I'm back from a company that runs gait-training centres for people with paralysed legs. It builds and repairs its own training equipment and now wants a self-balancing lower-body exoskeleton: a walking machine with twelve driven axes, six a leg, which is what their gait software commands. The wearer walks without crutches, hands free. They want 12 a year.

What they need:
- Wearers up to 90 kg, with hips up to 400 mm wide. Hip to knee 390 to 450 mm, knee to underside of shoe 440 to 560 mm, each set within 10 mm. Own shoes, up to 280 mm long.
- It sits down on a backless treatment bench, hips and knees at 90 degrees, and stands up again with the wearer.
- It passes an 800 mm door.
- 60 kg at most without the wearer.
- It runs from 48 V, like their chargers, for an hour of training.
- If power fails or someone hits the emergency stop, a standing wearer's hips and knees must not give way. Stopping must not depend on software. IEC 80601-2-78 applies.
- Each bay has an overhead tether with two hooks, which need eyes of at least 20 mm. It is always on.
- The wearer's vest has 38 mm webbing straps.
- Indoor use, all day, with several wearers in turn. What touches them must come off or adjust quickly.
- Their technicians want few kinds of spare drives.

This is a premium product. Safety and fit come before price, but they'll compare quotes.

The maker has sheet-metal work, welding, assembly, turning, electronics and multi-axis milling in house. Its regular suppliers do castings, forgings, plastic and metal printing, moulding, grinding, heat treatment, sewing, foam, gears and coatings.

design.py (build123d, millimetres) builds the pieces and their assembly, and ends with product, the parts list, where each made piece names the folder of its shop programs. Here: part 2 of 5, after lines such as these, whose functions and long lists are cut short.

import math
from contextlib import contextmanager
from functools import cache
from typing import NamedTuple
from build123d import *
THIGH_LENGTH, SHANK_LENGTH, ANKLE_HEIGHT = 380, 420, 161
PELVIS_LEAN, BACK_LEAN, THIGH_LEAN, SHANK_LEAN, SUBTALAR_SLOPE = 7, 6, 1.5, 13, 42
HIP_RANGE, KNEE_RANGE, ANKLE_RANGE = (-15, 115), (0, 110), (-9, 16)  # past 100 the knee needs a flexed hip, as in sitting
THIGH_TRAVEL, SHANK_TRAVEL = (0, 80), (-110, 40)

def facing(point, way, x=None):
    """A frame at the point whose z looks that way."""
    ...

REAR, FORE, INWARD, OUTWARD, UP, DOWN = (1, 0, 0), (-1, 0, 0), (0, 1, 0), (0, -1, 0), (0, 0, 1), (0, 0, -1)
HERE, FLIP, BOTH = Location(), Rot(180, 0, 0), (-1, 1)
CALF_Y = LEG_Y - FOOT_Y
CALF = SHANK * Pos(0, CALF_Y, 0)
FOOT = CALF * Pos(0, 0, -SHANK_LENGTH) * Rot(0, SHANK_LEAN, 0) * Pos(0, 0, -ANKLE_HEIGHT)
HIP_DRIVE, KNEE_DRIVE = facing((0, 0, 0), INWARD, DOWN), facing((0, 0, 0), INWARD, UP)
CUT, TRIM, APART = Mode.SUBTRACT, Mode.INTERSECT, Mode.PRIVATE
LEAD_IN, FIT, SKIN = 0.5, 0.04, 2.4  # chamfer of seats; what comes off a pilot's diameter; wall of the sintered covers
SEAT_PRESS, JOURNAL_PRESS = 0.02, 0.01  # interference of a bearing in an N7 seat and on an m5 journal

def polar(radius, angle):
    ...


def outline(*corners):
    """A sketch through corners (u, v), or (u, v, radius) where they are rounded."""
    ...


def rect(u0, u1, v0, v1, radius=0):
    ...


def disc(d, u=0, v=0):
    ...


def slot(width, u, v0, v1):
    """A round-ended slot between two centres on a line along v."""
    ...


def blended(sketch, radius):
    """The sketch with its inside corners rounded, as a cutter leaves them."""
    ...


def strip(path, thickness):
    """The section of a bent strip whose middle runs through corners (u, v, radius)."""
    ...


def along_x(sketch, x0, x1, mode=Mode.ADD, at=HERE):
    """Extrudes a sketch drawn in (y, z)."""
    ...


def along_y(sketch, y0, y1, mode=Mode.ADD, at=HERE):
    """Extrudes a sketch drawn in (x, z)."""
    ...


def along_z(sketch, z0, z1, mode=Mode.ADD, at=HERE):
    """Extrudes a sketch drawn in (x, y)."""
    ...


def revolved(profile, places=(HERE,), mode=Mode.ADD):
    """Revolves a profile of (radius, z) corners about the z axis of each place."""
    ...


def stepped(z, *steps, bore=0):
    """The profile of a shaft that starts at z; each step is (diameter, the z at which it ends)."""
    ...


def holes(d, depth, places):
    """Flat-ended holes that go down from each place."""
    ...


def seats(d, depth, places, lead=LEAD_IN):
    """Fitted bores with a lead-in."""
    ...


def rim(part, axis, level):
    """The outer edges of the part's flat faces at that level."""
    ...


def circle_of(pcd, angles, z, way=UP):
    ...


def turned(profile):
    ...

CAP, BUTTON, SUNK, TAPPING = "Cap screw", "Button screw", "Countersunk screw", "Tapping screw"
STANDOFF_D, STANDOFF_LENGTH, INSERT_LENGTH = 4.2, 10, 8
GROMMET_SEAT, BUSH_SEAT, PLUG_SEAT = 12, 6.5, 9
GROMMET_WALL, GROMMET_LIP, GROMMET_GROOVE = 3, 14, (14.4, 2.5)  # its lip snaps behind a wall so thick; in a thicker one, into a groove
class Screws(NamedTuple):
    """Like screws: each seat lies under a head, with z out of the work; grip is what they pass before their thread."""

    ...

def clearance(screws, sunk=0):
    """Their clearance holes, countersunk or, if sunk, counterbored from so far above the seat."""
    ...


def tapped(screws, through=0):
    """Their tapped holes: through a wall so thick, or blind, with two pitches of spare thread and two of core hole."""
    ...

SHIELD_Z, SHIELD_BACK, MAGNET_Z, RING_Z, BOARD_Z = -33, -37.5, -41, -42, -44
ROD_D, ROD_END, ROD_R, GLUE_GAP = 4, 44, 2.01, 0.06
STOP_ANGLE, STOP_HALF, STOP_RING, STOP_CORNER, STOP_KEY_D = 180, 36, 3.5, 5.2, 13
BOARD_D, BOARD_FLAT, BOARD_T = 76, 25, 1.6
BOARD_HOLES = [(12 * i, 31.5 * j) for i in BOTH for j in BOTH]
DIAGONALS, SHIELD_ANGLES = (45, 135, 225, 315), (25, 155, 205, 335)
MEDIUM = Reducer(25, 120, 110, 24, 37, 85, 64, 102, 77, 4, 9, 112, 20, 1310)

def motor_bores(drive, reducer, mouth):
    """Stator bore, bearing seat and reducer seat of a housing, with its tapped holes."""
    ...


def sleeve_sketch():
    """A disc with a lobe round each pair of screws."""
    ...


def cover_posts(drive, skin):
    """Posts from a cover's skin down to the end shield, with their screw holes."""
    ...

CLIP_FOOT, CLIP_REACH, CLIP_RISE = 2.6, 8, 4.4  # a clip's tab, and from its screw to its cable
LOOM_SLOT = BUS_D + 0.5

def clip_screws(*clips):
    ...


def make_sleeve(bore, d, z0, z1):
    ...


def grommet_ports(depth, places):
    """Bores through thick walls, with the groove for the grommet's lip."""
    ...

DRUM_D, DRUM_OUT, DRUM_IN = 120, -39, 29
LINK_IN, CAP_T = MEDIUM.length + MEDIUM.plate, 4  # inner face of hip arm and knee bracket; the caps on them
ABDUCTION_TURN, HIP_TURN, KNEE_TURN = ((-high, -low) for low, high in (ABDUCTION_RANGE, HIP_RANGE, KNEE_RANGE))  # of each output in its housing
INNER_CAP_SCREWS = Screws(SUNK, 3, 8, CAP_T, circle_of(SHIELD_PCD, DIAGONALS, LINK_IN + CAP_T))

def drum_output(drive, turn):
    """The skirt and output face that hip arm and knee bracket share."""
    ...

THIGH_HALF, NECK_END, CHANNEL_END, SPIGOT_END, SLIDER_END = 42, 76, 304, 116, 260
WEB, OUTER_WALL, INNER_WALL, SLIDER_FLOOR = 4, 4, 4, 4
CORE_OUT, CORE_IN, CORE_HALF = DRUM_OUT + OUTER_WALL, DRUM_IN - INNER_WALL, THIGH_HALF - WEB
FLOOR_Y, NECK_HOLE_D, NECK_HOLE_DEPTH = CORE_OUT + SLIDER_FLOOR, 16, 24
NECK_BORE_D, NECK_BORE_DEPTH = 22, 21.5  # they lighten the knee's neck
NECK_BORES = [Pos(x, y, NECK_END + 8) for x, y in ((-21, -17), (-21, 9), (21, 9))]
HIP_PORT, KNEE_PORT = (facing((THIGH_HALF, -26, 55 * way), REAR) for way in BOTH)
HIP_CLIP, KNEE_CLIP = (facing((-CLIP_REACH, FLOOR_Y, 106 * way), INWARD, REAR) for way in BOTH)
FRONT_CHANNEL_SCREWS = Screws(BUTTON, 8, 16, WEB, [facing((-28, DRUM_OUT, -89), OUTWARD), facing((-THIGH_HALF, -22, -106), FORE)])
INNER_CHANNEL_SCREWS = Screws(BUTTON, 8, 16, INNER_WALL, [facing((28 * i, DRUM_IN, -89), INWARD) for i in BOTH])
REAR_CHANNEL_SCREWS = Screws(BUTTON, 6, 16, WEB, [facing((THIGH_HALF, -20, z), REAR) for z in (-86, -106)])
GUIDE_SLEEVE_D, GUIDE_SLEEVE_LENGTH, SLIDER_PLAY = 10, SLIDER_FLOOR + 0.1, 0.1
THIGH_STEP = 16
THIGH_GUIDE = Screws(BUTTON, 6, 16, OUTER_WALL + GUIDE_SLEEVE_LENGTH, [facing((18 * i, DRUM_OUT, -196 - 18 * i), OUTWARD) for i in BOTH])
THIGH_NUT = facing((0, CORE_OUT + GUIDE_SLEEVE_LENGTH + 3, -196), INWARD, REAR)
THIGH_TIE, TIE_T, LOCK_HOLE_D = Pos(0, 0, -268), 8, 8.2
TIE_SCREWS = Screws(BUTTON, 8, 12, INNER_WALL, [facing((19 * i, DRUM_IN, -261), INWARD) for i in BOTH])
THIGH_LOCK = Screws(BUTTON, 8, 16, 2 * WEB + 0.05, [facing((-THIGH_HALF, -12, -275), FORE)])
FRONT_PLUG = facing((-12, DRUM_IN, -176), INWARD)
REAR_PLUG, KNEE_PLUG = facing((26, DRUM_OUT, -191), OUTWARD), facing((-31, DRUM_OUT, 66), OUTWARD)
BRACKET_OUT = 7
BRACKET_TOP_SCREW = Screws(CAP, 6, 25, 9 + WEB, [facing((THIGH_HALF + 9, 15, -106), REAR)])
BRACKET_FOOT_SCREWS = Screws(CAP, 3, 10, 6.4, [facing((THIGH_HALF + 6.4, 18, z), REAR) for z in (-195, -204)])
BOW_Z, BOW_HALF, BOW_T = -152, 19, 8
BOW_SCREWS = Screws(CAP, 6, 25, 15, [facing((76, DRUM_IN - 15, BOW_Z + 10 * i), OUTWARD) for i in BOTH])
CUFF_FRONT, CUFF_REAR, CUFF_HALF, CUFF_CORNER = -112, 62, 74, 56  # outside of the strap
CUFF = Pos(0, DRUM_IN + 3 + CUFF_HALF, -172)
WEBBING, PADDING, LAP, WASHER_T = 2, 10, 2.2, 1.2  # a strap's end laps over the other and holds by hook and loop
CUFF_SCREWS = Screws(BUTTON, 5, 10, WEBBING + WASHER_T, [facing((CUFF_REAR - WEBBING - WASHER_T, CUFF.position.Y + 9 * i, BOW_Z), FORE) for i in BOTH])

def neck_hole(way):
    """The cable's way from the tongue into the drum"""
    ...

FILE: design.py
def thigh_housing(way, end, cheek, play, drive, port, clip):
    """A drum with its neck and a channel-shaped tongue, which runs up (way 1) or down (-1) to end."""
    with BuildPart() as housing:
        along_y(blended(disc(DRUM_D) + rect(-THIGH_HALF, THIGH_HALF, 0, way * (NECK_END - 0.2)), 6.5), DRUM_OUT, DRUM_IN)
        chamfer(rim(housing, Axis.Y, DRUM_OUT) + rim(housing, Axis.Y, DRUM_IN), 1)
        along_y(rect(play - CORE_HALF, CORE_HALF - play, way * 50, way * end, 2), CORE_OUT, CORE_IN - play)
        along_y(rect(cheek - CORE_HALF, CORE_HALF - cheek, way * (NECK_END + 2), way * (end + 20), 11), FLOOR_Y, DRUM_IN, CUT)
        along_z(disc(DRUM_D - 7), DRUM_OUT, SHIELD_Z, CUT, drive)
        along_z(disc(DRUM_D - 7) - sleeve_sketch(), SHIELD_Z, -11.5, CUT, drive)  # cable gallery round the stator
        holes(NECK_HOLE_D, NECK_HOLE_DEPTH, [neck_hole(way)])
        grommet_ports(THIGH_HALF - 4, [port])
        motor_bores(drive, MEDIUM, DRUM_IN)
        along_z(blended(disc(MEDIUM.d) + MEDIUM.stop_key(0.6), STOP_CORNER), MEDIUM.ring - 0.5, DRUM_IN, CUT, drive)
        tapped(clip_screws(clip), SLIDER_FLOOR)
    return housing.part


@cache
def make_hip_housing():
    with BuildPart() as housing:
        add(thigh_housing(-1, SPIGOT_END, 18, 0, HIP_DRIVE, HIP_PORT, HIP_CLIP))
        outer, front = ([seat] for seat in FRONT_CHANNEL_SCREWS.seats)
        tapped(FRONT_CHANNEL_SCREWS._replace(seats=outer))
        tapped(INNER_CHANNEL_SCREWS)
        for screws in (FRONT_CHANNEL_SCREWS._replace(seats=front), REAR_CHANNEL_SCREWS, BRACKET_TOP_SCREW):
            tapped(screws, 21)
    return housing.part


@cache
def make_knee_housing():
    with BuildPart() as housing:
        add(thigh_housing(1, SLIDER_END, WEB, SLIDER_PLAY, KNEE_DRIVE, KNEE_PORT, KNEE_CLIP))
        for seat in THIGH_GUIDE.seats:
            start = THIGH_LENGTH + seat.position.Z
            along_y(slot(GUIDE_SLEEVE_D + 0.4, seat.position.X, start + THIGH_TRAVEL[0] + 0.1, start + THIGH_TRAVEL[1] - 0.1), DRUM_OUT, FLOOR_Y, CUT)
        holes(LOCK_HOLE_D, THIGH_LOCK.grip, [Pos(0, 0, THIGH_LENGTH + more) * THIGH_LOCK.seats[0] for more in range(0, THIGH_TRAVEL[1] + 1, THIGH_STEP)])
        holes(PLUG_SEAT, 4, [KNEE_PLUG])
        r = NECK_BORE_D / 2
        revolved([(0, 0), (r, 0), (r, -NECK_BORE_DEPTH), (0, -NECK_BORE_DEPTH - 0.6 * r)], NECK_BORES, CUT)
    return housing.part


def thigh_channel(way):
    """The front (way -1) or rear (1) half of the thigh's tube."""
    with BuildPart() as channel:
        seam, back, edge = 0.2 * way, THIGH_HALF * way, 3
        along_z(outline((seam, DRUM_OUT), (back - edge * way, DRUM_OUT), (back, DRUM_OUT + edge), (back, DRUM_IN - edge), (back - edge * way, DRUM_IN), (seam, DRUM_IN)),
                -CHANNEL_END, -NECK_END)
        along_z(rect(-CORE_HALF, CORE_HALF, CORE_OUT, CORE_IN), -CHANNEL_END, -NECK_END, CUT)
        clearance(INNER_CHANNEL_SCREWS)
        clearance(THIGH_GUIDE)
        clearance(TIE_SCREWS)
    return channel.part


@cache
def make_thigh_front():
    with BuildPart() as channel:
        add(thigh_channel(-1))
        along_x(slot(16, 4, -200, -88), -THIGH_HALF, -CORE_HALF, CUT)  # the slider's setting is read here
        clearance(FRONT_CHANNEL_SCREWS)
        holes(LOCK_HOLE_D, WEB, THIGH_LOCK.seats)
        holes(PLUG_SEAT, INNER_WALL, [FRONT_PLUG])
    return channel.part


@cache
def make_thigh_rear():
    with BuildPart() as channel:
        add(thigh_channel(1))
        clearance(REAR_CHANNEL_SCREWS)
        clearance(BRACKET_TOP_SCREW)
        tapped(BRACKET_FOOT_SCREWS, WEB)
        holes(PLUG_SEAT, OUTER_WALL, [REAR_PLUG])
    return channel.part


def make_thigh_nut():
    """It ties the channels' outer walls, through the guide sleeves"""
    with BuildPart() as plate:
        along_z(outline((-27, -27, 8), (-12, -27, 8), (27, 12, 8), (27, 27, 8), (12, 27, 8), (-27, -12, 8)), -3, 3)
        tapped(THIGH_GUIDE.moved(THIGH_NUT.inverse()), 6)
    return plate.part


def make_guide_sleeve():
    return make_sleeve(THIGH_GUIDE.d + 0.2, GUIDE_SLEEVE_D, 0, GUIDE_SLEEVE_LENGTH)


def make_thigh_tie():
    """It ties the channels' inner walls and takes the lock screw behind the slider's cheek"""
    with BuildPart() as tie:
        front = THIGH_LOCK.grip - THIGH_HALF
        along_z(rect(front, 27, CORE_IN - TIE_T, CORE_IN) + rect(front, front + TIE_T + 1, -20, CORE_IN), -14, 14)
        for frame in (THIGH_TIE.inverse(), Pos(0, 0, 14) * THIGH_TIE.inverse()):  # for either leg
            tapped(THIGH_LOCK.moved(frame), TIE_T + 1)
            tapped(TIE_SCREWS.moved(Pos(0, 0, -14) * frame), TIE_T)
    return tie.part


def make_outer_cap():
    with BuildPart() as cap:
        r, foot, crown = DRUM_D / 2, DRUM_OUT - 0.2, -60
        skin = turned([(0, crown + 1.2), (24.5, crown + 1.2), (25.5, crown), (27.5, crown, 5), (r, crown + 10, 5), (r, foot), (0, foot)])
        add(skin)
        revolved([(0, crown + 2.7), (30, crown + 2.7), (r - SKIN, crown + 11.7, 3), (r - SKIN, foot), (0, foot)], mode=CUT)
        cover_posts(HERE, Pos(0, 0, 1.8) * skin)
    return cap.part


def make_inner_cap():
    with BuildPart() as cap:
        revolved([(0, LINK_IN), (DRUM_D / 2, LINK_IN), (DRUM_D / 2, LINK_IN + CAP_T, 3.5), (0, LINK_IN + CAP_T)])
        clearance(INNER_CAP_SCREWS)
    return cap.part


@cache
def make_cuff_bracket():
    with BuildPart() as bracket:
        along_y(outline((THIGH_HALF, -84), (62, -84, 5), (62, -119, 7), (90, -131, 4), (90, -173, 4), (53, -210, 3), (THIGH_HALF, -210)), BRACKET_OUT, DRUM_IN)
        along_y(outline((49, -132, 4.5), (64, -132, 4.5), (64, -176, 4.5), (49, -191, 4.5)), BRACKET_OUT, DRUM_IN - 4, CUT)
        clearance(BRACKET_TOP_SCREW, 40)
        clearance(BRACKET_FOOT_SCREWS, 40)
        clearance(BOW_SCREWS, 7)
    return bracket.part


def make_cuff_bow():
    """It reaches round behind the wearer's thigh"""
    with BuildPart() as bow:
        end = CUFF.position.Y + 24
        along_z(outline((CUFF_REAR, DRUM_IN), (88, DRUM_IN), (88, DRUM_IN + 18, 8), (CUFF_REAR + BOW_T, DRUM_IN + 52, 30), (CUFF_REAR + BOW_T, end, 3), (CUFF_REAR, end, 3)),
                -BOW_HALF, BOW_HALF)
        tapped(BOW_SCREWS.moved(Pos(0, 0, -BOW_Z)))
        tapped(CUFF_SCREWS.moved(Pos(0, 0, -BOW_Z)), BOW_T)
    return bow.part


def cuff_corners(inset):
    """The cuff's front inner, front outer, rear outer and rear inner corner."""
    front, rear, half, r = CUFF_FRONT + inset, CUFF_REAR - inset, CUFF_HALF - inset, CUFF_CORNER - inset
    return [(front, half, r), (front, -half, r), (rear, -half, r), (rear, half, r)]


def cuff_path(inset, lap, corners, end):
    """Once round the thigh from its inner side, and on round so many corners, a lap further out, to the end."""
    first, second = cuff_corners(inset), cuff_corners(inset - lap)
    (rear, half, r), (x, y, _) = first[3], second[corners - 1]
    return [(CUFF_REAR - CUFF_CORNER - 4, half), *first[:3], (rear, half + lap, r + lap), *second[:corners], (x, end) if corners == 1 else (end, y)]


CUFF_PAD_PATH, CUFF_STRAP_PATH, CUFF_STRAP_RISE = cuff_path(WEBBING + PADDING / 2, -PADDING - 0.2, 1, -20), cuff_path(WEBBING / 2, LAP, 2, -24), 7


def make_cuff_pad():
    with BuildPart() as pad:
        along_z(strip(CUFF_PAD_PATH, PADDING), -50, 50)
        for way in BOTH:  # the screw heads sink in these
            along_x(rect(-17, 17, 20 * way - 8, 20 * way + 8, 8), CUFF_REAR - 20, CUFF_REAR, CUT)
    return pad.part


def make_cuff_strap():
    with BuildPart() as strap:
        along_z(strip(CUFF_STRAP_PATH, WEBBING), -25, 25)  # 50 mm webbing
        frame = (CUFF * Pos(0, 0, CUFF_STRAP_RISE)).inverse()
        clearance(CUFF_SCREWS.moved(frame))
        clearance(CUFF_SCREWS.moved(FLIP * frame))  # for the other leg
    return strap.part


# ---------------------------------------------------------------- shank
TAB_FRONT, TAB_REAR, TAB_BOTTOM, TAB_OUT, TONGUE_TOP = -51, 19, -91, -20, -73
TAB_CORNER, GUSSET_ANGLE, FORK_ROOT = 5, -30, 10.5  # a gusset and a fillet lead the leg's side moment from the fork into the skirt
FRAME_HALF, OVAL_X, OVAL_HALF, OVAL_END, OVAL_FLOOR = 12, 77, 40, -409, -7
GUIDE_HALF, GUIDE_FLOOR = 30, 1  # the groove in which the lower shank slides
GUIDE_FRONT_END = -300  # below this the groove has no front wall: the ankle link swings there at the short settings
BAR_TOP, BAR_BOTTOM, BAR_BED, BAR_ROOT, BAR_FRONT, HEAD_BOTTOM = -98, -127, 5, 1, -132, -155
BAR_OUT = -31  # the shin bar thickens with its moment, from 12 at the pads to 18 at the frame, for the knee's peak torque
LIP_IN, LIP_HEIGHT, SLOT_CORNER, BAR_PLAY = -8, 3, 6.5, 0.1  # the shin bar runs in a T-slot
SPLICE_BOTTOM, SPLICE_IN, SPLICE_DOWEL_D, FORK_PLAY, PUNCH_D = -152, 28, 8, 0.1, 3.2  # the fork's inner cheek runs on behind that slot
SPLICE_SCREWS = Screws(CAP, 8, 20, 7.5, [facing((x, FRAME_HALF + 7.5, -142), INWARD) for x in (-18, 9)])
SPLICE_DOWELS = [facing((x, SPLICE_IN - 32, z), INWARD) for x, z in ((-28.5, -82), (-4.5, -142))]  # they carry the knee's torque
TAB_SCREWS = Screws(BUTTON, 6, 45, FRAME_HALF - TAB_OUT, [facing((x, TAB_OUT, -82), OUTWARD) for x in (-41, -16, 9)])
PLUNGER = facing((-34, (LIP_IN + BAR_BED) / 2, HEAD_BOTTOM), DOWN, REAR)
PLUNGER_STROKE, PLUNGER_HOLE_D = 8, 7
FRAME_PLUG = facing((12, -FRAME_HALF, -144), OUTWARD)
PLATE_FACE, NUT_FLOOR, NUT_T = OVAL_FLOOR - 4, 15, 8
SHANK_NUT = facing((68, NUT_FLOOR + NUT_T / 2, -275), INWARD, REAR)
OVAL_SCREWS = Screws(BUTTON, 5, 10, 4, [facing((OVAL_X, PLATE_FACE, z), OUTWARD) for z in (-181, -322)])
SHANK_CLAMP, SHANK_LOCK = (Screws(BUTTON, d, 35, NUT_FLOOR - PLATE_FACE, [facing((x, PLATE_FACE, z), OUTWARD)]) for d, x, z in ((8, OVAL_X, -299), (6, 57, -251)))
NUT_PEG_D, NUT_PEG = 6, facing((OVAL_X, OVAL_FLOOR, -287), INWARD)  # it keeps the nut plate in line while the lock screw is out
SHANK_STEP, SHANK_HOLE_D = 10, 6.2
SHANK_SETTINGS = range(SHANK_TRAVEL[0], SHANK_TRAVEL[1] + 1, SHANK_STEP)
SCALE_X, SCALE_Z, TICK_WIDTH, TICK_DEPTH = 88, -251, 1.2, 0.3
SCALE_WINDOW = (12, SCALE_X, SCALE_Z - 11, SCALE_Z + 11)
PAD_X, PAD_SWING, PAD_PIN_D, PAD_SPIGOT_D, PAD_PIN_SEAT = -113, 15, 12, 9, 13  # the carrier rocks, so that both pads bear on the shin
PAD = Pos(PAD_X, CALF_Y, (BAR_TOP + BAR_BOTTOM) / 2) * Rot(0, PAD_SWING, 0)
CARRIER_HALF, CARRIER_FACE, CARRIER_PLAY = 14, 8, 0.2
PAD_SCREW = Screws(CAP, 6, 10, 3, [facing((0, CARRIER_HALF + CARRIER_PLAY + PAD_PIN_SEAT + 3, 0), INWARD)])  # short, so that the pin is solid at its shoulder
PAD_WASHER_T = 1.6
PAD_WASHER = PAD_SCREW.seats[0] * Pos(0, 0, -PAD_WASHER_T)
PAD_LEVELS = (32, -56)
SHIN_BED, SHIN_FLARE, SHELL_T = 43, 50, 3  # the middle of a pad lies so far behind the pin
SHELL_SCREWS = Screws(TAPPING, 3.5, 13, CARRIER_FACE - 2, [facing((2, 7 * i, 0), FORE) for i in BOTH])
SLIDE_TOP, SLIDE_BOTTOM, SLIDE_IN = -195, -425, 30
BOX_OUT, BOX_IN, BOX_REAR, BOX_FLOOR, BOX_TOP_REAR = 16, 47, 41, 39, -286
BOX_ROOT = 25  # radius from the box's top into the slide, where the leg's moments are greatest
BOX_COVER = facing((0, BOX_OUT - 1.5, -350), INWARD, REAR)
BOX_SCREWS = Screws(SUNK, 3, 10, 3, [facing((x, BOX_OUT - 3, z), OUTWARD) for x, z in ((33, -295), (-10, -390), (33, -402), (-3, -340))])
BOX_PLUGS = [facing((x, BOX_OUT - 3, z), OUTWARD) for x, z in ((11, -303), (2, -373))]
BOX_FRONT_PLUG = facing((-10, 34, -343.5), (-105, 0, 16))
SHANK_IMU = facing((19, BOX_FLOOR, -356), OUTWARD, UP)
IMU_PORT = facing((BOX_REAR, 34.5, -311), REAR)
IMU_SCREWS = Screws(CAP, 3, 8, 3, [Pos(20 * i, 0, 3) for i in BOTH])
ACTUATOR_SCREWS = Screws(CAP, 6, 25, 14, [facing((97, SLIDE_IN - 14, z), OUTWARD) for z in (-298, -332, -366, -400)])
PIVOT_BORE, PIVOT_D, PIVOT_WIDTH, PIVOT_LENGTH = 20, 42, 15, 32  # two tapered roller bearings 32004, back to back
LINK_OUT, LINK_T, LINK_END, LINK_HALF, LINK_NECK, LINK_FLARE = -119, 28, 119, 21, 19, 8
STOP_GAP = 0.03  # left at a stop when the joint is at the end of its range
PITCH_PIVOT, SUBTALAR_PIVOT = facing((0, LINK_OUT + LINK_T + 1, 0), INWARD, REAR), facing((LINK_END + 1, 0, 0), REAR, UP)
PIN_SEAT, PIN_SHRINK, PIN_HEAD_D, PIN_HEAD_Z, PIN_END = 25, 0.06, 23, -27, 28.5
PIN_JOURNAL, PIVOT_SEAT, PIVOT_TOP = PIVOT_BORE - 0.01, PIVOT_D - SEAT_PRESS, PIVOT_LENGTH + 3.5
CALF_HOOD_SCREWS = Screws(BUTTON, 4, 10, 4, [facing((OVAL_X + OVAL_HALF + 4, -3, z), REAR) for z in (-195, -310)])
PIVOT_SCREW = Screws(SUNK, 8, 20, PIVOT_TOP - PIN_END, [Pos(0, 0, PIVOT_TOP)])  # it draws cones, spacer and shim solid against the link


def pivot_seats(pivot):
    """Both bearing seats of an ankle pivot, with the shoulder between them."""
    seats(PIVOT_SEAT, PIVOT_WIDTH, [pivot * FLIP, pivot * Pos(0, 0, PIVOT_LENGTH)])
    holes(PIVOT_D - 5, PIVOT_LENGTH, [pivot * FLIP])


@cache
def make_knee_bracket():
    with BuildPart() as bracket:
        tab, fork, skirt = rect(TAB_FRONT, TAB_REAR, TAB_BOTTOM, 0, TAB_CORNER), -FRAME_HALF - FORK_PLAY, DRUM_IN + 0.5
        along_y(blended(disc(DRUM_D) + tab, 7), skirt, LINK_IN)
        along_y((tab & rect(-60, 60, -100, -44)) - disc(DRUM_D + 3), TAB_OUT, skirt)
        x, z, (run, drop) = TAB_REAR - TAB_CORNER, TAB_BOTTOM + TAB_CORNER, polar(TAB_CORNER, GUSSET_ANGLE)
        gusset = outline((0, 0), (x + run, z + drop), polar(DRUM_D / 2, GUSSET_ANGLE))
        along_y(gusset, skirt, LINK_IN)
        root = rect(TAB_REAR, TAB_REAR + FORK_ROOT, skirt - FORK_ROOT, skirt) - disc(2 * FORK_ROOT, TAB_REAR + FORK_ROOT, skirt - FORK_ROOT)
        add(along_z(root, z, 0, APART) & along_y(gusset - disc(DRUM_D + 3), 0, skirt, APART))
        along_y(outline((TAB_FRONT, TONGUE_TOP), (TAB_FRONT, TAB_BOTTOM, 20), (-28, SPLICE_BOTTOM, 8), (TAB_REAR, SPLICE_BOTTOM, 8), (TAB_REAR, TONGUE_TOP)), FRAME_HALF, SPLICE_IN)
        along_y(rect(-60, 60, -100, TONGUE_TOP), fork, FRAME_HALF, CUT)
        drum_output(KNEE_DRIVE, KNEE_TURN)
        clearance(TAB_SCREWS)
        tapped(TAB_SCREWS)
        clearance(SPLICE_SCREWS, 9)
        holes(SPLICE_DOWEL_D, LINK_IN - TAB_OUT, [dowel * FLIP for dowel in SPLICE_DOWELS])
        holes(PUNCH_D, -TAB_OUT, SPLICE_DOWELS[:1])  # a punch drives the upper dowel out through here
    return bracket.part


@cache
def make_shank_frame():
    with BuildPart() as frame:
        front, rear = OVAL_X - OVAL_HALF, OVAL_X + OVAL_HALF
        along_y(outline((TAB_FRONT, TONGUE_TOP, 3), (TAB_FRONT, HEAD_BOTTOM, 5), (1, HEAD_BOTTOM, 12), (front, -170, 9), (front, OVAL_END, OVAL_HALF), (rear, OVAL_END, OVAL_HALF),
                        (rear, -124, 44), (TAB_REAR + 1, -89, 7), (TAB_REAR + 1, TONGUE_TOP, 3)), -FRAME_HALF, FRAME_HALF)
        chamfer(rim(frame, Axis.Y, -FRAME_HALF), 1.5)
        along_y(slot(62, OVAL_X, OVAL_END + OVAL_HALF, -153), -FRAME_HALF, OVAL_FLOOR, CUT)
        along_y(outline((22, -104, 4.5), (55, -116, 4.5), (40, -138, 12), (37, -157, 4.5), (23, -151, 4.5)), -FRAME_HALF, -3, CUT)
        along_y(slot(4.5, OVAL_X, -374, -340), OVAL_FLOOR, FRAME_HALF, CUT)
        along_y(slot(*SCALE_WINDOW) + disc(2.5, OVAL_X, -150), OVAL_FLOOR, FRAME_HALF, CUT)
        along_y(rect(TAB_FRONT - 10, BAR_ROOT + 2, BAR_BOTTOM + LIP_HEIGHT, BAR_TOP - LIP_HEIGHT, 4.2), -FRAME_HALF, LIP_IN, CUT)
        along_y(rect(TAB_FRONT - 10, BAR_ROOT, BAR_BOTTOM, BAR_TOP, SLOT_CORNER), LIP_IN, BAR_BED, CUT)
        along_y(rect(OVAL_X - GUIDE_HALF, OVAL_X + GUIDE_HALF, -420, -80), GUIDE_FLOOR, FRAME_HALF, CUT)
        along_y(rect(front - 1, OVAL_X, OVAL_END, GUIDE_FRONT_END), GUIDE_FLOOR, FRAME_HALF, CUT)
        holes(12, BAR_BOTTOM - HEAD_BOTTOM, [PLUNGER])  # M12 x 1.5 of the plunger
        holes(PLUG_SEAT, 4, [FRAME_PLUG])
        tapped(OVAL_SCREWS, GUIDE_FLOOR - OVAL_FLOOR)
        tapped(CALF_HOOD_SCREWS)
        tapped(SPLICE_SCREWS)
        holes(SPLICE_DOWEL_D, 2 * FRAME_HALF, [dowel * FLIP for dowel in SPLICE_DOWELS])
        holes(PUNCH_D, FRAME_HALF, SPLICE_DOWELS[:1])
        holes(SHANK_HOLE_D, SHANK_LOCK.grip, SHANK_LOCK.seats)
        holes(NUT_PEG_D, GUIDE_FLOOR - OVAL_FLOOR, [NUT_PEG * FLIP])
        for screws in (TAB_SCREWS, SHANK_CLAMP):
            clearance(screws)
    return frame.part


@cache
def make_oval_plate():
    with BuildPart() as plate:
        along_y(slot(55, OVAL_X, -322, -181), PLATE_FACE, OVAL_FLOOR)
        chamfer(rim(plate, Axis.Y, PLATE_FACE), 0.8)
        along_y(slot(*SCALE_WINDOW), PLATE_FACE, OVAL_FLOOR, CUT)  # the shank's setting is read here
        for screws in (OVAL_SCREWS, SHANK_CLAMP, SHANK_LOCK):
            clearance(screws)
    return plate.part


def shank_nut_sketch(play=0, down=0, up=0):
    """The clamp's nut plate, or the pocket in which it travels"""
    top, bottom = -241 + up + 3 * play, -309 + down - 3 * play
    return outline((51 - play, top, 5.2), (64 + play, top, 5.2), (85 + play, top - 50, 8), (85 + play, bottom, 5.2), (69 - play, bottom, 5.2), (51 - play, bottom + 49, 8))


def make_shank_nut():
    with BuildPart() as plate:
        frame = SHANK_NUT.inverse()
        along_y(shank_nut_sketch(), NUT_FLOOR, NUT_FLOOR + NUT_T, at=frame)
        for screws in (SHANK_CLAMP, SHANK_LOCK):
            tapped(screws.moved(frame), NUT_T)
        holes(SHANK_HOLE_D, NUT_FLOOR + NUT_T - OVAL_FLOOR, [frame * NUT_PEG * FLIP])
    return plate.part


@cache
def make_shin_bar():
    with BuildPart() as bar:
        low, high, lug, bed = BAR_BOTTOM + BAR_PLAY, BAR_TOP - BAR_PLAY, CALF_Y + CARRIER_HALF + CARRIER_PLAY, BAR_BED - BAR_PLAY
        along_z(outline((BAR_ROOT, BAR_OUT + 5), (TAB_FRONT + 12, BAR_OUT, 60), (-96, BAR_OUT, 52), (BAR_FRONT - 7, 30, 58), (BAR_FRONT - 7, lug + 23, 4), (-103, lug + 23, 3), (-103, lug),
                        (BAR_FRONT + 5, lug), (BAR_FRONT + 5, 100, 60), (BAR_FRONT + 9, 38, 46), (-87, -13, 40), (TAB_FRONT, -13, 5.5), (TAB_FRONT, bed), (BAR_ROOT - 6, bed),
                        (BAR_ROOT, bed - 3)), low, high)
        along_z(slot(6.4, BAR_FRONT + 8.2, lug - 5, lug), low, high, CUT)  # room for the carrier's edge
        along_y(rect(-160, BAR_ROOT, low, high, SLOT_CORNER), BAR_OUT - 5, 170, TRIM)
        groove = outline((TAB_FRONT - 8, -13), (BAR_ROOT + 4, -13), (BAR_ROOT + 4, LIP_IN + 5), (BAR_ROOT - 6, LIP_IN + BAR_PLAY), (TAB_FRONT - 8, LIP_IN + BAR_PLAY))
        for z in (low, high - LIP_HEIGHT - 0.2):  # for the slot's lips, flared at the nose
            along_z(groove, z, z + LIP_HEIGHT + 0.2, CUT)
        seats(PLUNGER_HOLE_D, PLUNGER_STROKE + 2, [PLUNGER * Pos(0, 0, HEAD_BOTTOM - low)])
        revolved(stepped(-PAD_PIN_SEAT - 2, (PAD_SPIGOT_D, 0), (13, 10)), [PAD * PAD_WASHER], CUT)
    return bar.part


def make_pad_pin():
    with BuildPart() as pin:
        r, spigot, head = PAD_PIN_D / 2 - FIT, (PAD_SPIGOT_D - FIT) / 2, -PAD_PIN_SEAT - 2 * (CARRIER_HALF + CARRIER_PLAY)
        revolved([(0, head - 2), (8, head - 2), (8, head), (r, head), (r, -PAD_PIN_SEAT), (spigot, -PAD_PIN_SEAT), (spigot, -LEAD_IN), (spigot - LEAD_IN, 0), (0, 0)])
        tapped(PAD_SCREW.moved(PAD_SCREW.mouths()[0].inverse()))
    return pin.part


def make_pad_carrier():
    with BuildPart() as carrier:
        r = PAD_X - BAR_FRONT - 5 - STOP_GAP  # either flat of the boss comes to lie on the bar
        apex, (rise, run) = -r / math.cos(math.radians(PAD_SWING)), polar(15, PAD_SWING)
        along_y(outline((CARRIER_FACE, -72), (CARRIER_FACE, 48), (2, 48, 3), (2, 22, 7), (apex + run, rise, 2), (apex, 0, r), (apex + run, -rise, 2), (2, -22, 7), (2, -72, 3))
                - disc(PAD_PIN_D), -CARRIER_HALF, CARRIER_HALF)
        for z in PAD_LEVELS:
            clearance(SHELL_SCREWS.moved(Pos(0, 0, z)))
    return carrier.part


def shin_path(ahead):
    """The trough of a shin rest, so far ahead of the middle of its pad."""
    x, y, (out, back) = SHIN_BED - ahead, 30 + ahead * math.tan(math.radians(SHIN_FLARE / 2)), polar(35, SHIN_FLARE)
    return [(x + back, -y - out), (x, -y, 45 + ahead), (x, y, 45 + ahead), (x + back, y + out)]


SHIN_PAD_PATH = shin_path(0)


def make_shin_shell():
    with BuildPart() as shell:
        wall = SHIN_BED - PADDING / 2 - SHELL_T
        saddle = rect(CARRIER_FACE, wall + 1, -CARRIER_HALF, CARRIER_HALF) - rect(CARRIER_FACE + 8, wall + 1, SKIN - CARRIER_HALF, CARRIER_HALF - SKIN)
        along_z(strip(shin_path((PADDING + SHELL_T) / 2), SHELL_T) + saddle, -26, 26)
        holes(2.8, 8, SHELL_SCREWS.mouths())
    return shell.part


def make_shin_pad():
    with BuildPart() as pad:
        along_z(strip(SHIN_PAD_PATH, PADDING), -26, 26)
    return pad.part


def sensor_box_sketch():
    return outline((-2, -291, 9), (BOX_REAR, BOX_TOP_REAR), (BOX_REAR, -414), (10, -396, 10), (-18, -396, 6))

def by_flank(way, along, off=0):
    """A point of the shank's side view beside the ankle link's upper (way 1) or lower (-1) flank, as that lies at its end of the range."""
    angle = way * LINK_FLARE - SUBTALAR_SLOPE - ANKLE_RANGE[way < 0]
    x, z, _ = (Pos(0, -SHANK_LENGTH) * Rot(0, 0, angle) * Pos(along, way * (LINK_HALF + STOP_GAP + off))).position
    return x, z


@cache
def make_lower_shank():
    with BuildPart() as shank:
        pivot = Pos(0, CALF_Y, -SHANK_LENGTH) * PITCH_PIVOT
        lug, rib = pivot.position.Y, GUIDE_HALF - 0.08
        front, rear, gap = OVAL_X - rib, OVAL_X + rib, OVAL_X - rib - BOX_REAR
        along_y(outline((front, SLIDE_BOTTOM, 13), (rear, SLIDE_BOTTOM, 8), (rear, SLIDE_TOP, 8), (front, SLIDE_TOP, 8)), GUIDE_FLOOR, SLIDE_IN)
        x, z = front - BOX_ROOT, BOX_TOP_REAR - 3 + BOX_ROOT
        root = rect(x, 60, z - BOX_ROOT - 1, z) - disc(2 * BOX_ROOT, x, z)
        web = rect(BOX_REAR - 1, 60, -412, z - BOX_ROOT) + root - disc(gap, BOX_REAR + gap / 2, -412)
        along_y(web, BOX_OUT, SLIDE_IN)
        along_y(web & rect(BOX_REAR + 0.5, rear, SLIDE_BOTTOM, SLIDE_TOP), FRAME_HALF + 0.5, BOX_OUT)
        along_y(sensor_box_sketch(), BOX_OUT, BOX_IN + 6)
        along_y(blended(disc(54, 0, -SHANK_LENGTH) + outline((-15, -380), (-21, -420), (24, -430), (BOX_REAR, -414), (BOX_REAR, -380)), 7), lug, lug + PIVOT_LENGTH)
        horn = [(-15, -380), (*by_flank(-1, -16, 9), 30), (*by_flank(-1, 31, 9), 5), (*by_flank(-1, 31), 1), by_flank(-1, 0)]
        along_y(outline(*horn) + blended((disc(54, 0, -SHANK_LENGTH) + outline(*horn)) & rect(-40, 9, -470, -SHANK_LENGTH), 3.2), lug, lug + 4)
        jaws = outline(*horn, by_flank(1, 0), by_flank(1, 60), (BOX_REAR, -380)) & rect(-40, BOX_REAR, -470, -380)
        along_y(jaws - disc(2 * LINK_HALF + 1.6, 0, -SHANK_LENGTH), BOX_OUT, lug)  # they stop the ankle link, toes up and toes down
        for x in range(-12, 40, 7):  # ribs of the inner face
            along_y(slot(4.5, x, -372, -280), BOX_IN + 2, BOX_IN + 6, CUT)
        along_y(outline((4, -297, 5), (27, -295, 5), (27, -302), (37, -302, 5), (37, -396, 5), (-4, -384, 5), (-6, -366, 5), (3, -346)), BOX_OUT, BOX_FLOOR, CUT)
        along_y(shank_nut_sketch(0.4, *SHANK_TRAVEL), NUT_FLOOR, SLIDE_IN, CUT)
        along_y(outline((68, SLIDE_TOP - 4, 6), (103, SLIDE_TOP - 4, 7), (103, -285, 6.5), (89, -285, 6.5), (89, -253, 12)), GUIDE_FLOOR + 4, SLIDE_IN, CUT)
        x, _, z = SHANK_CLAMP.seats[0].position
        along_y(slot(SHANK_CLAMP.d + 0.4, x, z + SHANK_TRAVEL[0] + 0.1, NUT_PEG.position.Z + SHANK_TRAVEL[1] - 1.1), GUIDE_FLOOR, NUT_FLOOR, CUT)
        holes(SHANK_HOLE_D, SHANK_LOCK.grip, [Pos(0, 0, more) * SHANK_LOCK.seats[0] for more in SHANK_SETTINGS])
        tick = rect(-4, 4, -TICK_WIDTH / 2, TICK_WIDTH / 2, TICK_WIDTH / 2)
        along_y(Sketch([Pos(SCALE_X, SCALE_Z + more) * tick for more in SHANK_SETTINGS]), GUIDE_FLOOR, GUIDE_FLOOR + TICK_DEPTH, CUT)
        holes(PLUG_SEAT, 3, [BOX_FRONT_PLUG])
        pivot_seats(pivot)
        holes(BUSH_SEAT, 8, [IMU_PORT])
        clearance(ACTUATOR_SCREWS, 15)
        tapped(BOX_SCREWS)
        tapped(IMU_SCREWS.moved(SHANK_IMU))
    return shank.part


@cache
def make_sensor_cover():
    with BuildPart() as cover:
        frame = BOX_COVER.inverse()
        along_y(sensor_box_sketch(), BOX_OUT - 3, BOX_OUT, at=frame)
        clearance(BOX_SCREWS.moved(frame))
        holes(PLUG_SEAT, 3, [frame * plug for plug in BOX_PLUGS])
    return cover.part


def make_inertial_unit():
    with BuildPart() as unit:
        along_z(rect(-24, 24, -12, 12, 4), 0, 3)
        along_z(rect(-15, 15, -12, 12, 2), 3, 13)
        clearance(IMU_SCREWS)
    return unit.part


# ---------------------------------------------------------------- ankle drives: two ball screws behind the calf
ROD_Y, SCREW_X, SCREW_LEAD = 50, 137, 4
BED_FRONT, BED_FACE, BED_BOTTOM, BED_HALF, BED_REAR = 68, 76, -414.5, 77, 164
LEDGE_TOP, BLOCK_HALF = -410.5, 29  # the carriages run between the ledge and the shelf
SHELF_UNDER, SHELF_TOP, STOOL_HEIGHT = -304, -288, 27.5
RAIL_TOP, BLOCK_TOP, CARRIAGE_Z, CARRIAGE_HALF, CARRIAGE_BACK = 10, 16, -362, 16, 120
UPPER_BALL, LOWER_BALL = (107, -392), (83, 81)  # (x, z) on the shank and on the foot
BALL_D, BALL_WIDTH, EYE_WIDTH, ROD_END_REACH, ROD_THREAD = 16, 11, 6, 36, 14  # wide-angle rod end with bearing GEH 8 of ISO 12240-1, series G
BALL_TILT = 21  # its rating; the ankle asks 16 at the heel and 2 at the carriage, whose fork allows less
RAIL_SCREWS = Screws(CAP, 3, 12, 5.5, [facing((BED_FACE + 5.5, 0, z), REAR) for z in (-402, -362, -322)])  # MGN15: holes 40 apart
CARRIAGE_SCREWS = [Screws(CAP, 3, grip + 4, grip, [facing((BED_FACE + BLOCK_TOP + grip, 12.5 * i, CARRIAGE_Z + 12.5 * j), REAR) for i in BOTH]) for j, grip in ((-1, 26), (1, 8))]
SCREW_SEAT = Pos(SCREW_X, 0, SHELF_TOP)
THRUST_Z, THRUST_WIDTH, THRUST_SEAT = -13, 11, 22 - SEAT_PRESS
MOTOR_FLANGE, MOTOR_D, MOTOR_BORE, MOTOR_STACK, STUB_D, STUB_FLAT, STUB_END = 54, 50, 28, (6.5, 20.5), 6, 2.5, 23.5  # the rotor sits on the screw's own end
MOTOR_SCREWS = Screws(CAP, 3, 40, STOOL_HEIGHT + 3, [Pos(20 * i, 20 * j, STOOL_HEIGHT + 3) for i in BOTH for j in BOTH])
BOARD_PLATE, BOARD_PLATE_T = Pos(118, 0, SHELF_UNDER), 3  # it hangs between the screws, with a board on each face
BOARD_PLATE_PATH = [(24, -BOARD_PLATE_T / 2), (0, -BOARD_PLATE_T / 2, 5.5), (0, -98)]
ANKLE_BOARDS = [facing((0, (STANDOFF_LENGTH - BOARD_PLATE_T / 2) * i, -53 - 5 * i), (0, i, 0), REAR) for i in BOTH]
BOARD_PLATE_SCREWS = Screws(CAP, 4, 25, SHELF_TOP - SHELF_UNDER + BOARD_PLATE_T, [Pos(7 * i, 15, SHELF_TOP - SHELF_UNDER) for i in BOTH])
HOOD_HALF, HOOD_FRONT, HOOD_REAR, HOOD_RIM, CALF_TOP, HUMP_TOP, CALF_BOTTOM = 83, 55, 182, -329, -168, -136, -448
CALF_STEP, NECK_REAR = 3, 162  # the box is so much smaller than the hood, into which it slides as the shank is shortened
CALF_BOX_SCREWS = Screws(SUNK, 3, 10, HOOD_HALF - CALF_STEP - BED_HALF, [facing((x, (HOOD_HALF - CALF_STEP) * i, -296), (0, i, 0)) for i in BOTH for x in (125, 143)])
CALF_FRONT_SCREWS = Screws(CAP, 4, 12, 4, [facing((BED_FRONT - 4, 68 * i, z), FORE) for i in BOTH for z in (-308, -370)])
CALF_PORT, NECK_PORT, HEEL_PORT = facing((177, -72, -190), UP, REAR), facing((170, 45, HOOD_RIM), UP, REAR), facing((140, -20, CALF_BOTTOM), DOWN, REAR)
ROD_LENGTH = ((CALF * Pos(UPPER_BALL[0], 0, UPPER_BALL[1])).position - (FOOT * Pos(LOWER_BALL[0], 0, LOWER_BALL[1])).position).length
ROD_SIDES = [Pos(0, ROD_Y * i, 0) for i in BOTH]


@cache
def make_actuator_bed():
    with BuildPart() as bed:
        side = SLIDE_IN - CALF_Y
        along_x(rect(side, BED_HALF, BED_BOTTOM, SHELF_TOP) - rect(-28, 28, BED_BOTTOM + 14, SHELF_UNDER - 20, 12), BED_FRONT, BED_FACE)
        along_x(outline((side, BED_BOTTOM), (side + 11, BED_BOTTOM), (side + 11, SHELF_UNDER, 10.5), (BED_HALF, SHELF_UNDER), (BED_HALF, SHELF_TOP), (side, SHELF_TOP)), BED_FACE, 106)
        along_x(outline((side, BED_BOTTOM), (BED_HALF, BED_BOTTOM), (BED_HALF, LEDGE_TOP), (side + 11, LEDGE_TOP, 10.5), (side + 11, LEDGE_TOP + 14), (side, LEDGE_TOP + 14)), BED_FACE, BED_FACE + RAIL_TOP)
        along_z(outline((BED_FACE, -BED_HALF), (BED_REAR, -BED_HALF, 12), (BED_REAR, BED_HALF, 12), (BED_FACE, BED_HALF)), SHELF_UNDER, SHELF_TOP)
        along_z(rect(80, 104, -19, 19, 7) + rect(132, BED_REAR - 3, -22, 22, 7), SHELF_UNDER, SHELF_TOP, CUT)  # the motors' leads pass the front one
        for rod in ROD_SIDES:
            along_z(rect(BED_FACE, 105, -18.5, 18.5, 4.2), SHELF_UNDER, SHELF_TOP, CUT, rod)  # the guide block rises through the shelf
            seats(THRUST_SEAT, -THRUST_Z, [rod * SCREW_SEAT])  # double-row bearing 30/8
            holes(18, SHELF_TOP - SHELF_UNDER, [rod * SCREW_SEAT])
            tapped(MOTOR_SCREWS.moved(rod * SCREW_SEAT))
            tapped(RAIL_SCREWS.moved(rod), BED_FACE - BED_FRONT)
        fixing = ACTUATOR_SCREWS.moved(Pos(0, -CALF_Y, 0))
        tapped(fixing._replace(seats=fixing.seats[:1]))
        tapped(fixing, 11)
        tapped(CALF_FRONT_SCREWS, BED_FACE - BED_FRONT)
        clearance(BOARD_PLATE_SCREWS.moved(BOARD_PLATE))
        tapped(CALF_BOX_SCREWS)
    return bed.part


def make_nut_carriage():
    with BuildPart() as carriage:
        x, z = UPPER_BALL
        along_x(rect(-CARRIAGE_HALF - 1, CARRIAGE_HALF + 1, z - 10, CARRIAGE_Z + 18, 2), BED_FACE + BLOCK_TOP, CARRIAGE_BACK - 2)
        along_z(rect(CARRIAGE_SCREWS[1].seats[0].position.X, CARRIAGE_BACK, -20, 20), CARRIAGE_Z + 6, CARRIAGE_Z + 18, CUT)
        along_z(rect(100, SCREW_X + 15, -15, 15, 8), CARRIAGE_Z - 6, CARRIAGE_Z + 6)
        along_x(rect(-BALL_WIDTH / 2 - 0.05, BALL_WIDTH / 2 + 0.05, z - 20, z + 17, 4.5), BED_FACE, CARRIAGE_BACK, CUT)
        along_y(disc(8, x, z), -20, 20, CUT)
        along_z(disc(20, SCREW_X), CARRIAGE_Z - 6, CARRIAGE_Z + 6, CUT)  # M20 x 1 of the ball nut
        for screws in CARRIAGE_SCREWS:
            clearance(screws)
    return carriage.part


def motor_flange():
    half = MOTOR_FLANGE / 2
    return rect(-half, half, -half, half, 12)


def make_motor_stool():
    """The ankle motor's stator is bonded into it."""
    with BuildPart() as stool:
        along_z(motor_flange(), 0, STOOL_HEIGHT)
        r, tip, top = 11 - FIT / 2, THRUST_Z + THRUST_WIDTH, Pos(0, 0, STOOL_HEIGHT)
        revolved([(0, tip), (r - 0.3, tip), (r, tip + 0.3), (r, 0), (0, 0)])  # its pilot clamps the bearing's outer ring
        seats(MOTOR_D, STOOL_HEIGHT - MOTOR_STACK[0], [top])
        holes(MOTOR_D - 2, STOOL_HEIGHT - 2, [top])
        holes(19, STOOL_HEIGHT - tip, [top])
        along_z(rect(-4.5, 4.5, -MOTOR_FLANGE, MOTOR_FLANGE), MOTOR_STACK[1], STOOL_HEIGHT, CUT)  # the leads leave on either side
        clearance(MOTOR_SCREWS)
    return stool.part


def make_push_rod():
    half, shoulder = round(ROD_LENGTH / 2 - ROD_END_REACH + ROD_THREAD), round(ROD_LENGTH / 2 - ROD_END_REACH - 9)
    end = [(5, shoulder - 1), (4, shoulder), (4, half - 0.8), (3.2, half), (0, half)]
    return turned([(r, -z) for r, z in reversed(end)] + end)


def make_board_plate():
    with BuildPart() as plate:
        along_x(strip(BOARD_PLATE_PATH, BOARD_PLATE_T), -19, 19)
        holes(STANDOFF_D, STANDOFF_LENGTH, [board * Pos(*hole) for board in ANKLE_BOARDS for hole in BOARD_HOLES])
        clinch_holes(BOARD_PLATE_SCREWS)
    return plate.part


def calf_section(inset, rear):
    half, front = HOOD_HALF - inset, HOOD_FRONT + inset
    return outline((front, -half, 11 - inset), (rear - inset, -half, 20 - inset), (rear - inset, half, 20 - inset), (front, half, 11 - inset))


def hood_skin(inset):
    with BuildPart() as skin:
        top = CALF_TOP - inset
        loft([Pos(0, 0, z) * calf_section(inset, rear) for z, rear in ((HOOD_RIM, HOOD_REAR), (HOOD_RIM + 2 + inset / 2, HOOD_REAR), (-311 + inset / 2, 200), (top, 200))], ruled=True)
        fillet(rim(skin, Axis.Z, top), 3 - inset)
        half = MOTOR_FLANGE / 2 + CALF_STEP - inset
        along_z(rect(SCREW_X - half, SCREW_X + half, -ROD_Y - half, ROD_Y + half, 15 - inset), top, HUMP_TOP - inset)  # the motors rise into this hump
        fillet(rim(skin, Axis.Z, HUMP_TOP - inset), 5 - inset)
    return skin.part


@cache
def make_calf_hood():
    """It is fixed to the shank frame, so it keeps its distance from the thigh, and the knee loop its length, at every setting."""
    with BuildPart() as hood:
        x, y, z = CALF_PORT.position
        flange = OVAL_X + OVAL_HALF
        add(hood_skin(0))
        along_x(rect(-CALF_Y - 8, -60, HOOD_RIM + 6, CALF_TOP - 14, 5), flange, flange + CALF_HOOD_SCREWS.grip)
        add(hood_skin(SKIN) - along_z(slot(18 + 2 * SKIN, x, y - 20, y), z - GROMMET_WALL, CALF_TOP, APART), mode=CUT)
        along_z(slot(18, x, y - 20, y), z, CALF_TOP, CUT)  # scoop for the knee loop
        along_z(slot(LOOM_SLOT, x, y - 20, y), z - GROMMET_WALL, z, CUT)
        along_y(rect(BED_FRONT - 7, 107, HOOD_RIM - 5, SHELF_TOP - SHANK_TRAVEL[0] + 1, 1), -90, -70, CUT)  # the actuator bed's arm runs in this slot
        along_x(rect(-90, -12, HOOD_RIM - 10, HOOD_RIM + 14, 6), 40, BED_FRONT, CUT)  # room for the ankle link at the shortest setting
        holes(GROMMET_SEAT, GROMMET_WALL, [CALF_PORT])
        clearance(CALF_HOOD_SCREWS.moved(Pos(0, -CALF_Y, 0)))
    return hood.part


def calf_skin(inset):
    with BuildPart() as skin:
        loft([Pos(0, 0, z) * calf_section(CALF_STEP + inset, rear) for z, rear in ((CALF_BOTTOM + inset, 177), (HOOD_RIM - inset, HOOD_REAR))], ruled=True)
        along_z(calf_section(CALF_STEP + inset, NECK_REAR + CALF_STEP), HOOD_RIM - inset, SHELF_TOP)
    return skin.part


@cache
def make_calf_box():
    with BuildPart() as box:
        add(calf_skin(0))
        add(calf_skin(SKIN), mode=CUT)
        revolved(stepped(-GROMMET_WALL, (GROMMET_LIP + 2, -1)), [NECK_PORT, HEEL_PORT])
        along_x(rect(-90, 90, -460, SHELF_TOP), 40, BED_FRONT + 0.3, CUT)
        along_x(rect(-90, 90, SHELF_UNDER - 0.3, SHELF_TOP), 148, HOOD_REAR, CUT)  # the shelf closes the neck
        along_y(rect(40, 98, -470, BED_BOTTOM - 4, 6), -90, 90, CUT)
        along_z(rect(40, 128, -BED_HALF - 0.6, BED_HALF + 0.6), -460, -430, CUT)  # the push rods pass here
        along_y(rect(40, 106.5, BED_BOTTOM - 6, SHELF_TOP), -90, -70, CUT)
        along_z(rect(120, HEEL_PORT.position.X, HEEL_PORT.position.Y - 2, HEEL_PORT.position.Y + 2), -460, -430, CUT)
        along_z(rect(-15, 0, -3.5, 3.5), -6, 30, CUT, NECK_PORT)
        grommet_ports(GROMMET_WALL, [NECK_PORT, HEEL_PORT])
        revolved(stepped(-CALF_BOX_SCREWS.grip, (9, -1)), CALF_BOX_SCREWS.seats)
        clearance(CALF_BOX_SCREWS)
    return box.part


def make_calf_front():
    with BuildPart() as front:
        add(calf_skin(0))
        add(calf_skin(SKIN), mode=CUT)
        for seat in CALF_FRONT_SCREWS.seats:
            along_x(disc(12, seat.position.Y, seat.position.Z), HOOD_FRONT + CALF_STEP + 1.5, BED_FRONT)
        along_x(rect(-90, 90, BED_BOTTOM - 1, SHELF_TOP), 40, BED_FRONT, TRIM)
        along_y(rect(BED_FRONT - 6, BED_FACE, -322, -314, 3), -90, 90, CUT)  # the inertial unit's lead comes in
        clearance(CALF_FRONT_SCREWS, 10)
    return front.part


def make_guide_rail():
    with BuildPart() as rail:
        along_z(rail_sketch(0), LEDGE_TOP, LEDGE_TOP + 128)
        clearance(RAIL_SCREWS, 5)
    return rail.part


def rail_sketch(play):
    return rect(BED_FACE, BED_FACE + RAIL_TOP + play, -7.5 - play, 7.5 + play) - [disc(3 - 2 * play, BED_FACE + 7, 7.5 * i) for i in BOTH]


def make_guide_block():
    with BuildPart() as block:
        along_z(rect(BED_FACE + 4, BED_FACE + BLOCK_TOP, -CARRIAGE_HALF, CARRIAGE_HALF) - rail_sketch(0.03), CARRIAGE_Z - BLOCK_HALF, CARRIAGE_Z + BLOCK_HALF)
        holes(3, 5, [mouth for screws in CARRIAGE_SCREWS for mouth in screws.mouths()])
    return block.part


def make_ball_screw():
    with BuildPart() as screw:
        revolved(stepped(BED_BOTTOM - SHELF_TOP, (12, THRUST_Z), (8 + JOURNAL_PRESS, THRUST_Z + THRUST_WIDTH - 1), (8, MOTOR_STACK[0]), (STUB_D - FIT, STUB_END)))
        along_z(rect(STUB_FLAT - 0.02, STUB_D, -STUB_D, STUB_D), MOTOR_STACK[0], STUB_END, CUT)  # the flat takes the rotor's torque
    return screw.part


def make_ball_nut():
    return turned(stepped(-24, (25.5, 0), (20, 10), bore=12.1))


def make_ankle_motor():
    low, high = MOTOR_STACK
    return turned(stepped(low - 4, (MOTOR_D - 4, low), (MOTOR_D - GLUE_GAP, high), (MOTOR_D - 4, high + 5), bore=MOTOR_BORE))


def make_ankle_rotor():
    with BuildPart() as rotor:
        along_z(disc(MOTOR_BORE - 1) - (disc(STUB_D) - rect(STUB_FLAT, STUB_D, -STUB_D, STUB_D)), *MOTOR_STACK)
        seats(STUB_D, 0.6, [Pos(0, 0, MOTOR_STACK[0]) * FLIP], 0.3)
    return rotor.part


def make_ankle_encoder():
    with BuildPart() as encoder:
        along_z(motor_flange(), STOOL_HEIGHT, MOTOR_SCREWS.grip)
        along_z(disc(34), MOTOR_SCREWS.grip, MOTOR_SCREWS.grip + 5)
        clearance(MOTOR_SCREWS)
    return encoder.part


def make_rod_end():
    with BuildPart() as end:
        along_y(disc(26) + rect(-6, 6, 0, 17), -EYE_WIDTH / 2, EYE_WIDTH / 2)
        revolved([(0, 12), (2.9, 12), (6.2, 17), (6.2, ROD_END_REACH - 5), (7.5, ROD_END_REACH - 5), (7.5, ROD_END_REACH), (0, ROD_END_REACH)])
        Sphere(BALL_D / 2 + 0.04, mode=CUT)
        holes(8, ROD_THREAD + 3, [Pos(0, 0, ROD_END_REACH)])
    return end.part


def make_rod_end_ball():
    with BuildPart() as ball:
        Sphere(BALL_D / 2)
        along_z(disc(BALL_D + 2) - disc(8), -BALL_WIDTH / 2, BALL_WIDTH / 2, TRIM)
    return ball.part


# ---------------------------------------------------------------- ankle and foot
DECK, SOLE, FOOT_HALF, TOE_X, HEEL_X, SENSOR_Y, CORNER_D = 42, 17, 67, -240, 60, 43, 52
SENSOR_TOP, SENSOR_D, SENSOR_HEIGHT, PUCK_D, GRIP_T = 34, 40, 19, 48, 5
SENSORS = [Pos(x, SENSOR_Y * i, SENSOR_TOP) * Rot(0, 0, turn) for x, turn in ((TOE_X, 0), (HEEL_X, 180)) for i in BOTH]
SENSOR_SCREWS = Screws(SUNK, 4, 14, DECK - SENSOR_TOP, circle_of(28, DIAGONALS, DECK - SENSOR_TOP))
PUCK_SCREW = Screws(BUTTON, 6, 12, 5, [facing((0, 0, -SENSOR_HEIGHT - 5), DOWN)])
HEEL_FRONT, TENON_HALF, TENON_FRONT, TENON_BED = 64, 18, 4, 27  # the heel bracket's tongue in the deck
HEEL_SCREWS = Screws(CAP, 8, 22, TENON_BED - SOLE, [facing((x, 0, SOLE), DOWN) for x in (16, 42, 70)])
SPACER, SPACER_BORE = 4.5, 8.1  # on each side of a ball, so that its rod end can tilt
EAR_IN, EAR_OUT = 29, ROD_Y - BALL_WIDTH / 2 - SPACER
BALL_SCREWS = Screws(CAP, 8, 35, BALL_WIDTH + 2 * SPACER, [facing((LOWER_BALL[0], (ROD_Y + BALL_WIDTH / 2 + SPACER) * i, LOWER_BALL[1]), (0, i, 0)) for i in BOTH])
TOE_STRAP_X, INSTEP_STRAP_X, STRAP_HALF, STRAP_BED = -131, -24, 19, 32  # 38 mm webbing
STRAP_SCREWS = Screws(BUTTON, 5, 10, WEBBING + WASHER_T, [facing((0, 46 * i, STRAP_BED - WEBBING - WASHER_T), DOWN) for i in BOTH])
FOOT_PLUGS = [facing((x, FOOT_HALF * i, 31), (0, i, 0)) for x in (-203, -71) for i in BOTH]
SOLE_BOARD = Pos(-90, 0, 33) * FLIP
SOLE_BOARD_SIZE, SOLE_BOARD_HOLES = (64, 56), [(14 * i, 23 * j) for i in BOTH for j in BOTH]
SOLE_BOARD_SCREWS = Screws(CAP, 3, 6, BOARD_T, [Pos(x, y, BOARD_T) for x, y in SOLE_BOARD_HOLES])
SOLE_SCREWS = Screws(CAP, 4, 12, 4, [facing((x, y * i, SOLE - 4), DOWN) for x, y in ((-178, 61), (-92, 61), (14, 58)) for i in BOTH])
LEAD_GROOVE_Y, LEAD_GROOVE, HEEL_LIP = 11, 3.2, 23
HEEL_CLIP = facing((91, CLIP_REACH - LEAD_GROOVE_Y, HEEL_LIP), DOWN, OUTWARD)
WRAP_T, TOE_PAD_T, WRAP_FRONT, WRAP_BACK, WRAP_TOP = 5, 8, -52, 104, 142
HEEL_STOP, HEEL_HALF, HEEL_ROUND, COUNTER_HEIGHT = 42, 54, 43, 28  # inside the counter; the wrap leaves 98 for the shoe's sole
HEEL_SIDE = Pos(0, 0, DECK) * Rot(5, 0, 0)  # the cup's sides lean in from the sole to the ankle
HEEL_SETTINGS = (0, 6, 12, 18)  # the counter goes back hole by hole, until the wearer's ankle stands on the pitch axis
WRAP_PATH, COUNTER_PATH = ([(HEEL_STOP + out, -5), (HEEL_STOP + out, HEEL_HALF + out, HEEL_ROUND + out), (WRAP_FRONT, HEEL_HALF + out)] for out in (-WRAP_T / 2, SHELL_T / 2))
COUNTER_SCREWS = Screws(SUNK, 3, 8, SHELL_T, [Pos(x, (HEEL_HALF + 7) * i, DECK + SHELL_T) for x in (-44, -6) for i in BOTH])
LINK_UPRIGHT, LINK_CREASE = Rot(0, -SUBTALAR_SLOPE, 0), 40  # the link's walls stand upright on the foot, between the heel and the push rod
LINK_COVER_SCREW = Screws(BUTTON, 4, 10, PITCH_PIVOT.position.Y + PIN_HEAD_Z - LINK_OUT + SKIN, [facing((0, LINK_OUT - SKIN, 0), OUTWARD)])
LINK_COVER_PEG = facing((24, LINK_OUT, 0), OUTWARD)


def link_flanks():
    """The link from the side: the teardrop's flanks meet the lower shank's stops."""
    slope, rise = math.tan(math.radians(LINK_FLARE)), LINK_HALF / math.cos(math.radians(LINK_FLARE))
    flank = [(-LINK_HALF, rise - LINK_HALF * slope, LINK_HALF), (36, rise + 36 * slope, 20), (62, LINK_HALF, 20), (LINK_END, LINK_HALF)]
    return outline(*flank, *[(c[0], -c[1], *c[2:]) for c in reversed(flank)])


@cache
def make_ankle_link():
    with BuildPart() as link:
        inner, heel = LINK_OUT + LINK_T, HEEL_STOP + HEEL_SETTINGS[-1] + 2.5
        along_y(link_flanks(), LINK_OUT, LINK_NECK)
        along_z(outline((-40, LINK_OUT), (LINK_CREASE, LINK_OUT), (61, -80, 30), (63, -39, 11), (92, -LINK_NECK, 11), (130, -LINK_NECK), (130, LINK_NECK), (heel, LINK_NECK),
                        (heel, -22, 40), (43, -52, 30), (38, inner, 11), (-40, inner)), -120, 40, TRIM, LINK_UPRIGHT)
        along_z(outline((-30, inner), (34, inner, 6.5), (50, -30), (-30, -30)), -30, 30, CUT)  # room for the lower shank's jaw
        along_z(rect(97.5, 130, -60, -LINK_NECK, 6.5), -30, 30, CUT)  # room for the heel bracket's ear
        for pivot in (PITCH_PIVOT, SUBTALAR_PIVOT):
            holes(PIVOT_BORE, PIN_SEAT, [pivot])
            holes(PIN_HEAD_D + 1, 24, [pivot * Pos(0, 0, -PIN_SEAT)])
        holes(4.2, 4, [LINK_COVER_PEG])
    return link.part


@cache
def make_link_cover():
    with BuildPart() as cover:
        along_y(link_flanks(), LINK_OUT - SKIN, LINK_OUT)
        along_y(rect(-40, LINK_CREASE, -120, 40), LINK_OUT - SKIN, LINK_OUT, TRIM, LINK_UPRIGHT)
        chamfer(rim(cover, Axis.Y, LINK_OUT - SKIN), 1)
        revolved(stepped(-LINK_COVER_SCREW.grip, (PIN_HEAD_D, -SKIN)), LINK_COVER_SCREW.seats)
        revolved(stepped(-3, (3.8, 0)), [LINK_COVER_PEG])
        clearance(LINK_COVER_SCREW)
    return cover.part


def make_pivot_pin():
    """A stub axle. It is shrunk into the link so tightly that its seat stays shut under 245 N m; the cones slide on it."""
    with BuildPart() as pin:
        seat, journal, head = (PIVOT_BORE + PIN_SHRINK) / 2, PIN_JOURNAL / 2, PIN_HEAD_D / 2
        revolved([(0, PIN_HEAD_Z), (head - 1, PIN_HEAD_Z), (head, PIN_HEAD_Z + 1), (head, -PIN_SEAT), (seat, -PIN_SEAT), (seat, -1.5), (journal, -1),
                  (journal, PIN_END - 1), (journal - LEAD_IN, PIN_END), (0, PIN_END)])
        tapped(PIVOT_SCREW)
        tapped(LINK_COVER_SCREW.moved(PITCH_PIVOT.inverse()))
    return pin.part


def make_pivot_cap():
    """It clamps the cones and shields the rollers"""
    with BuildPart() as cap:
        add(pivot_cap_blank())
        clearance(PIVOT_SCREW)
    return cap.part


def pivot_cap_blank():
    r, tip = (PIVOT_BORE - FIT) / 2, PIN_END + 0.3
    return turned([(0, tip), (r - LEAD_IN, tip), (r, tip + LEAD_IN), (r, PIVOT_LENGTH), (18.5, PIVOT_LENGTH), (18.5, PIVOT_LENGTH + 1), (12.5, PIVOT_TOP), (0, PIVOT_TOP)])
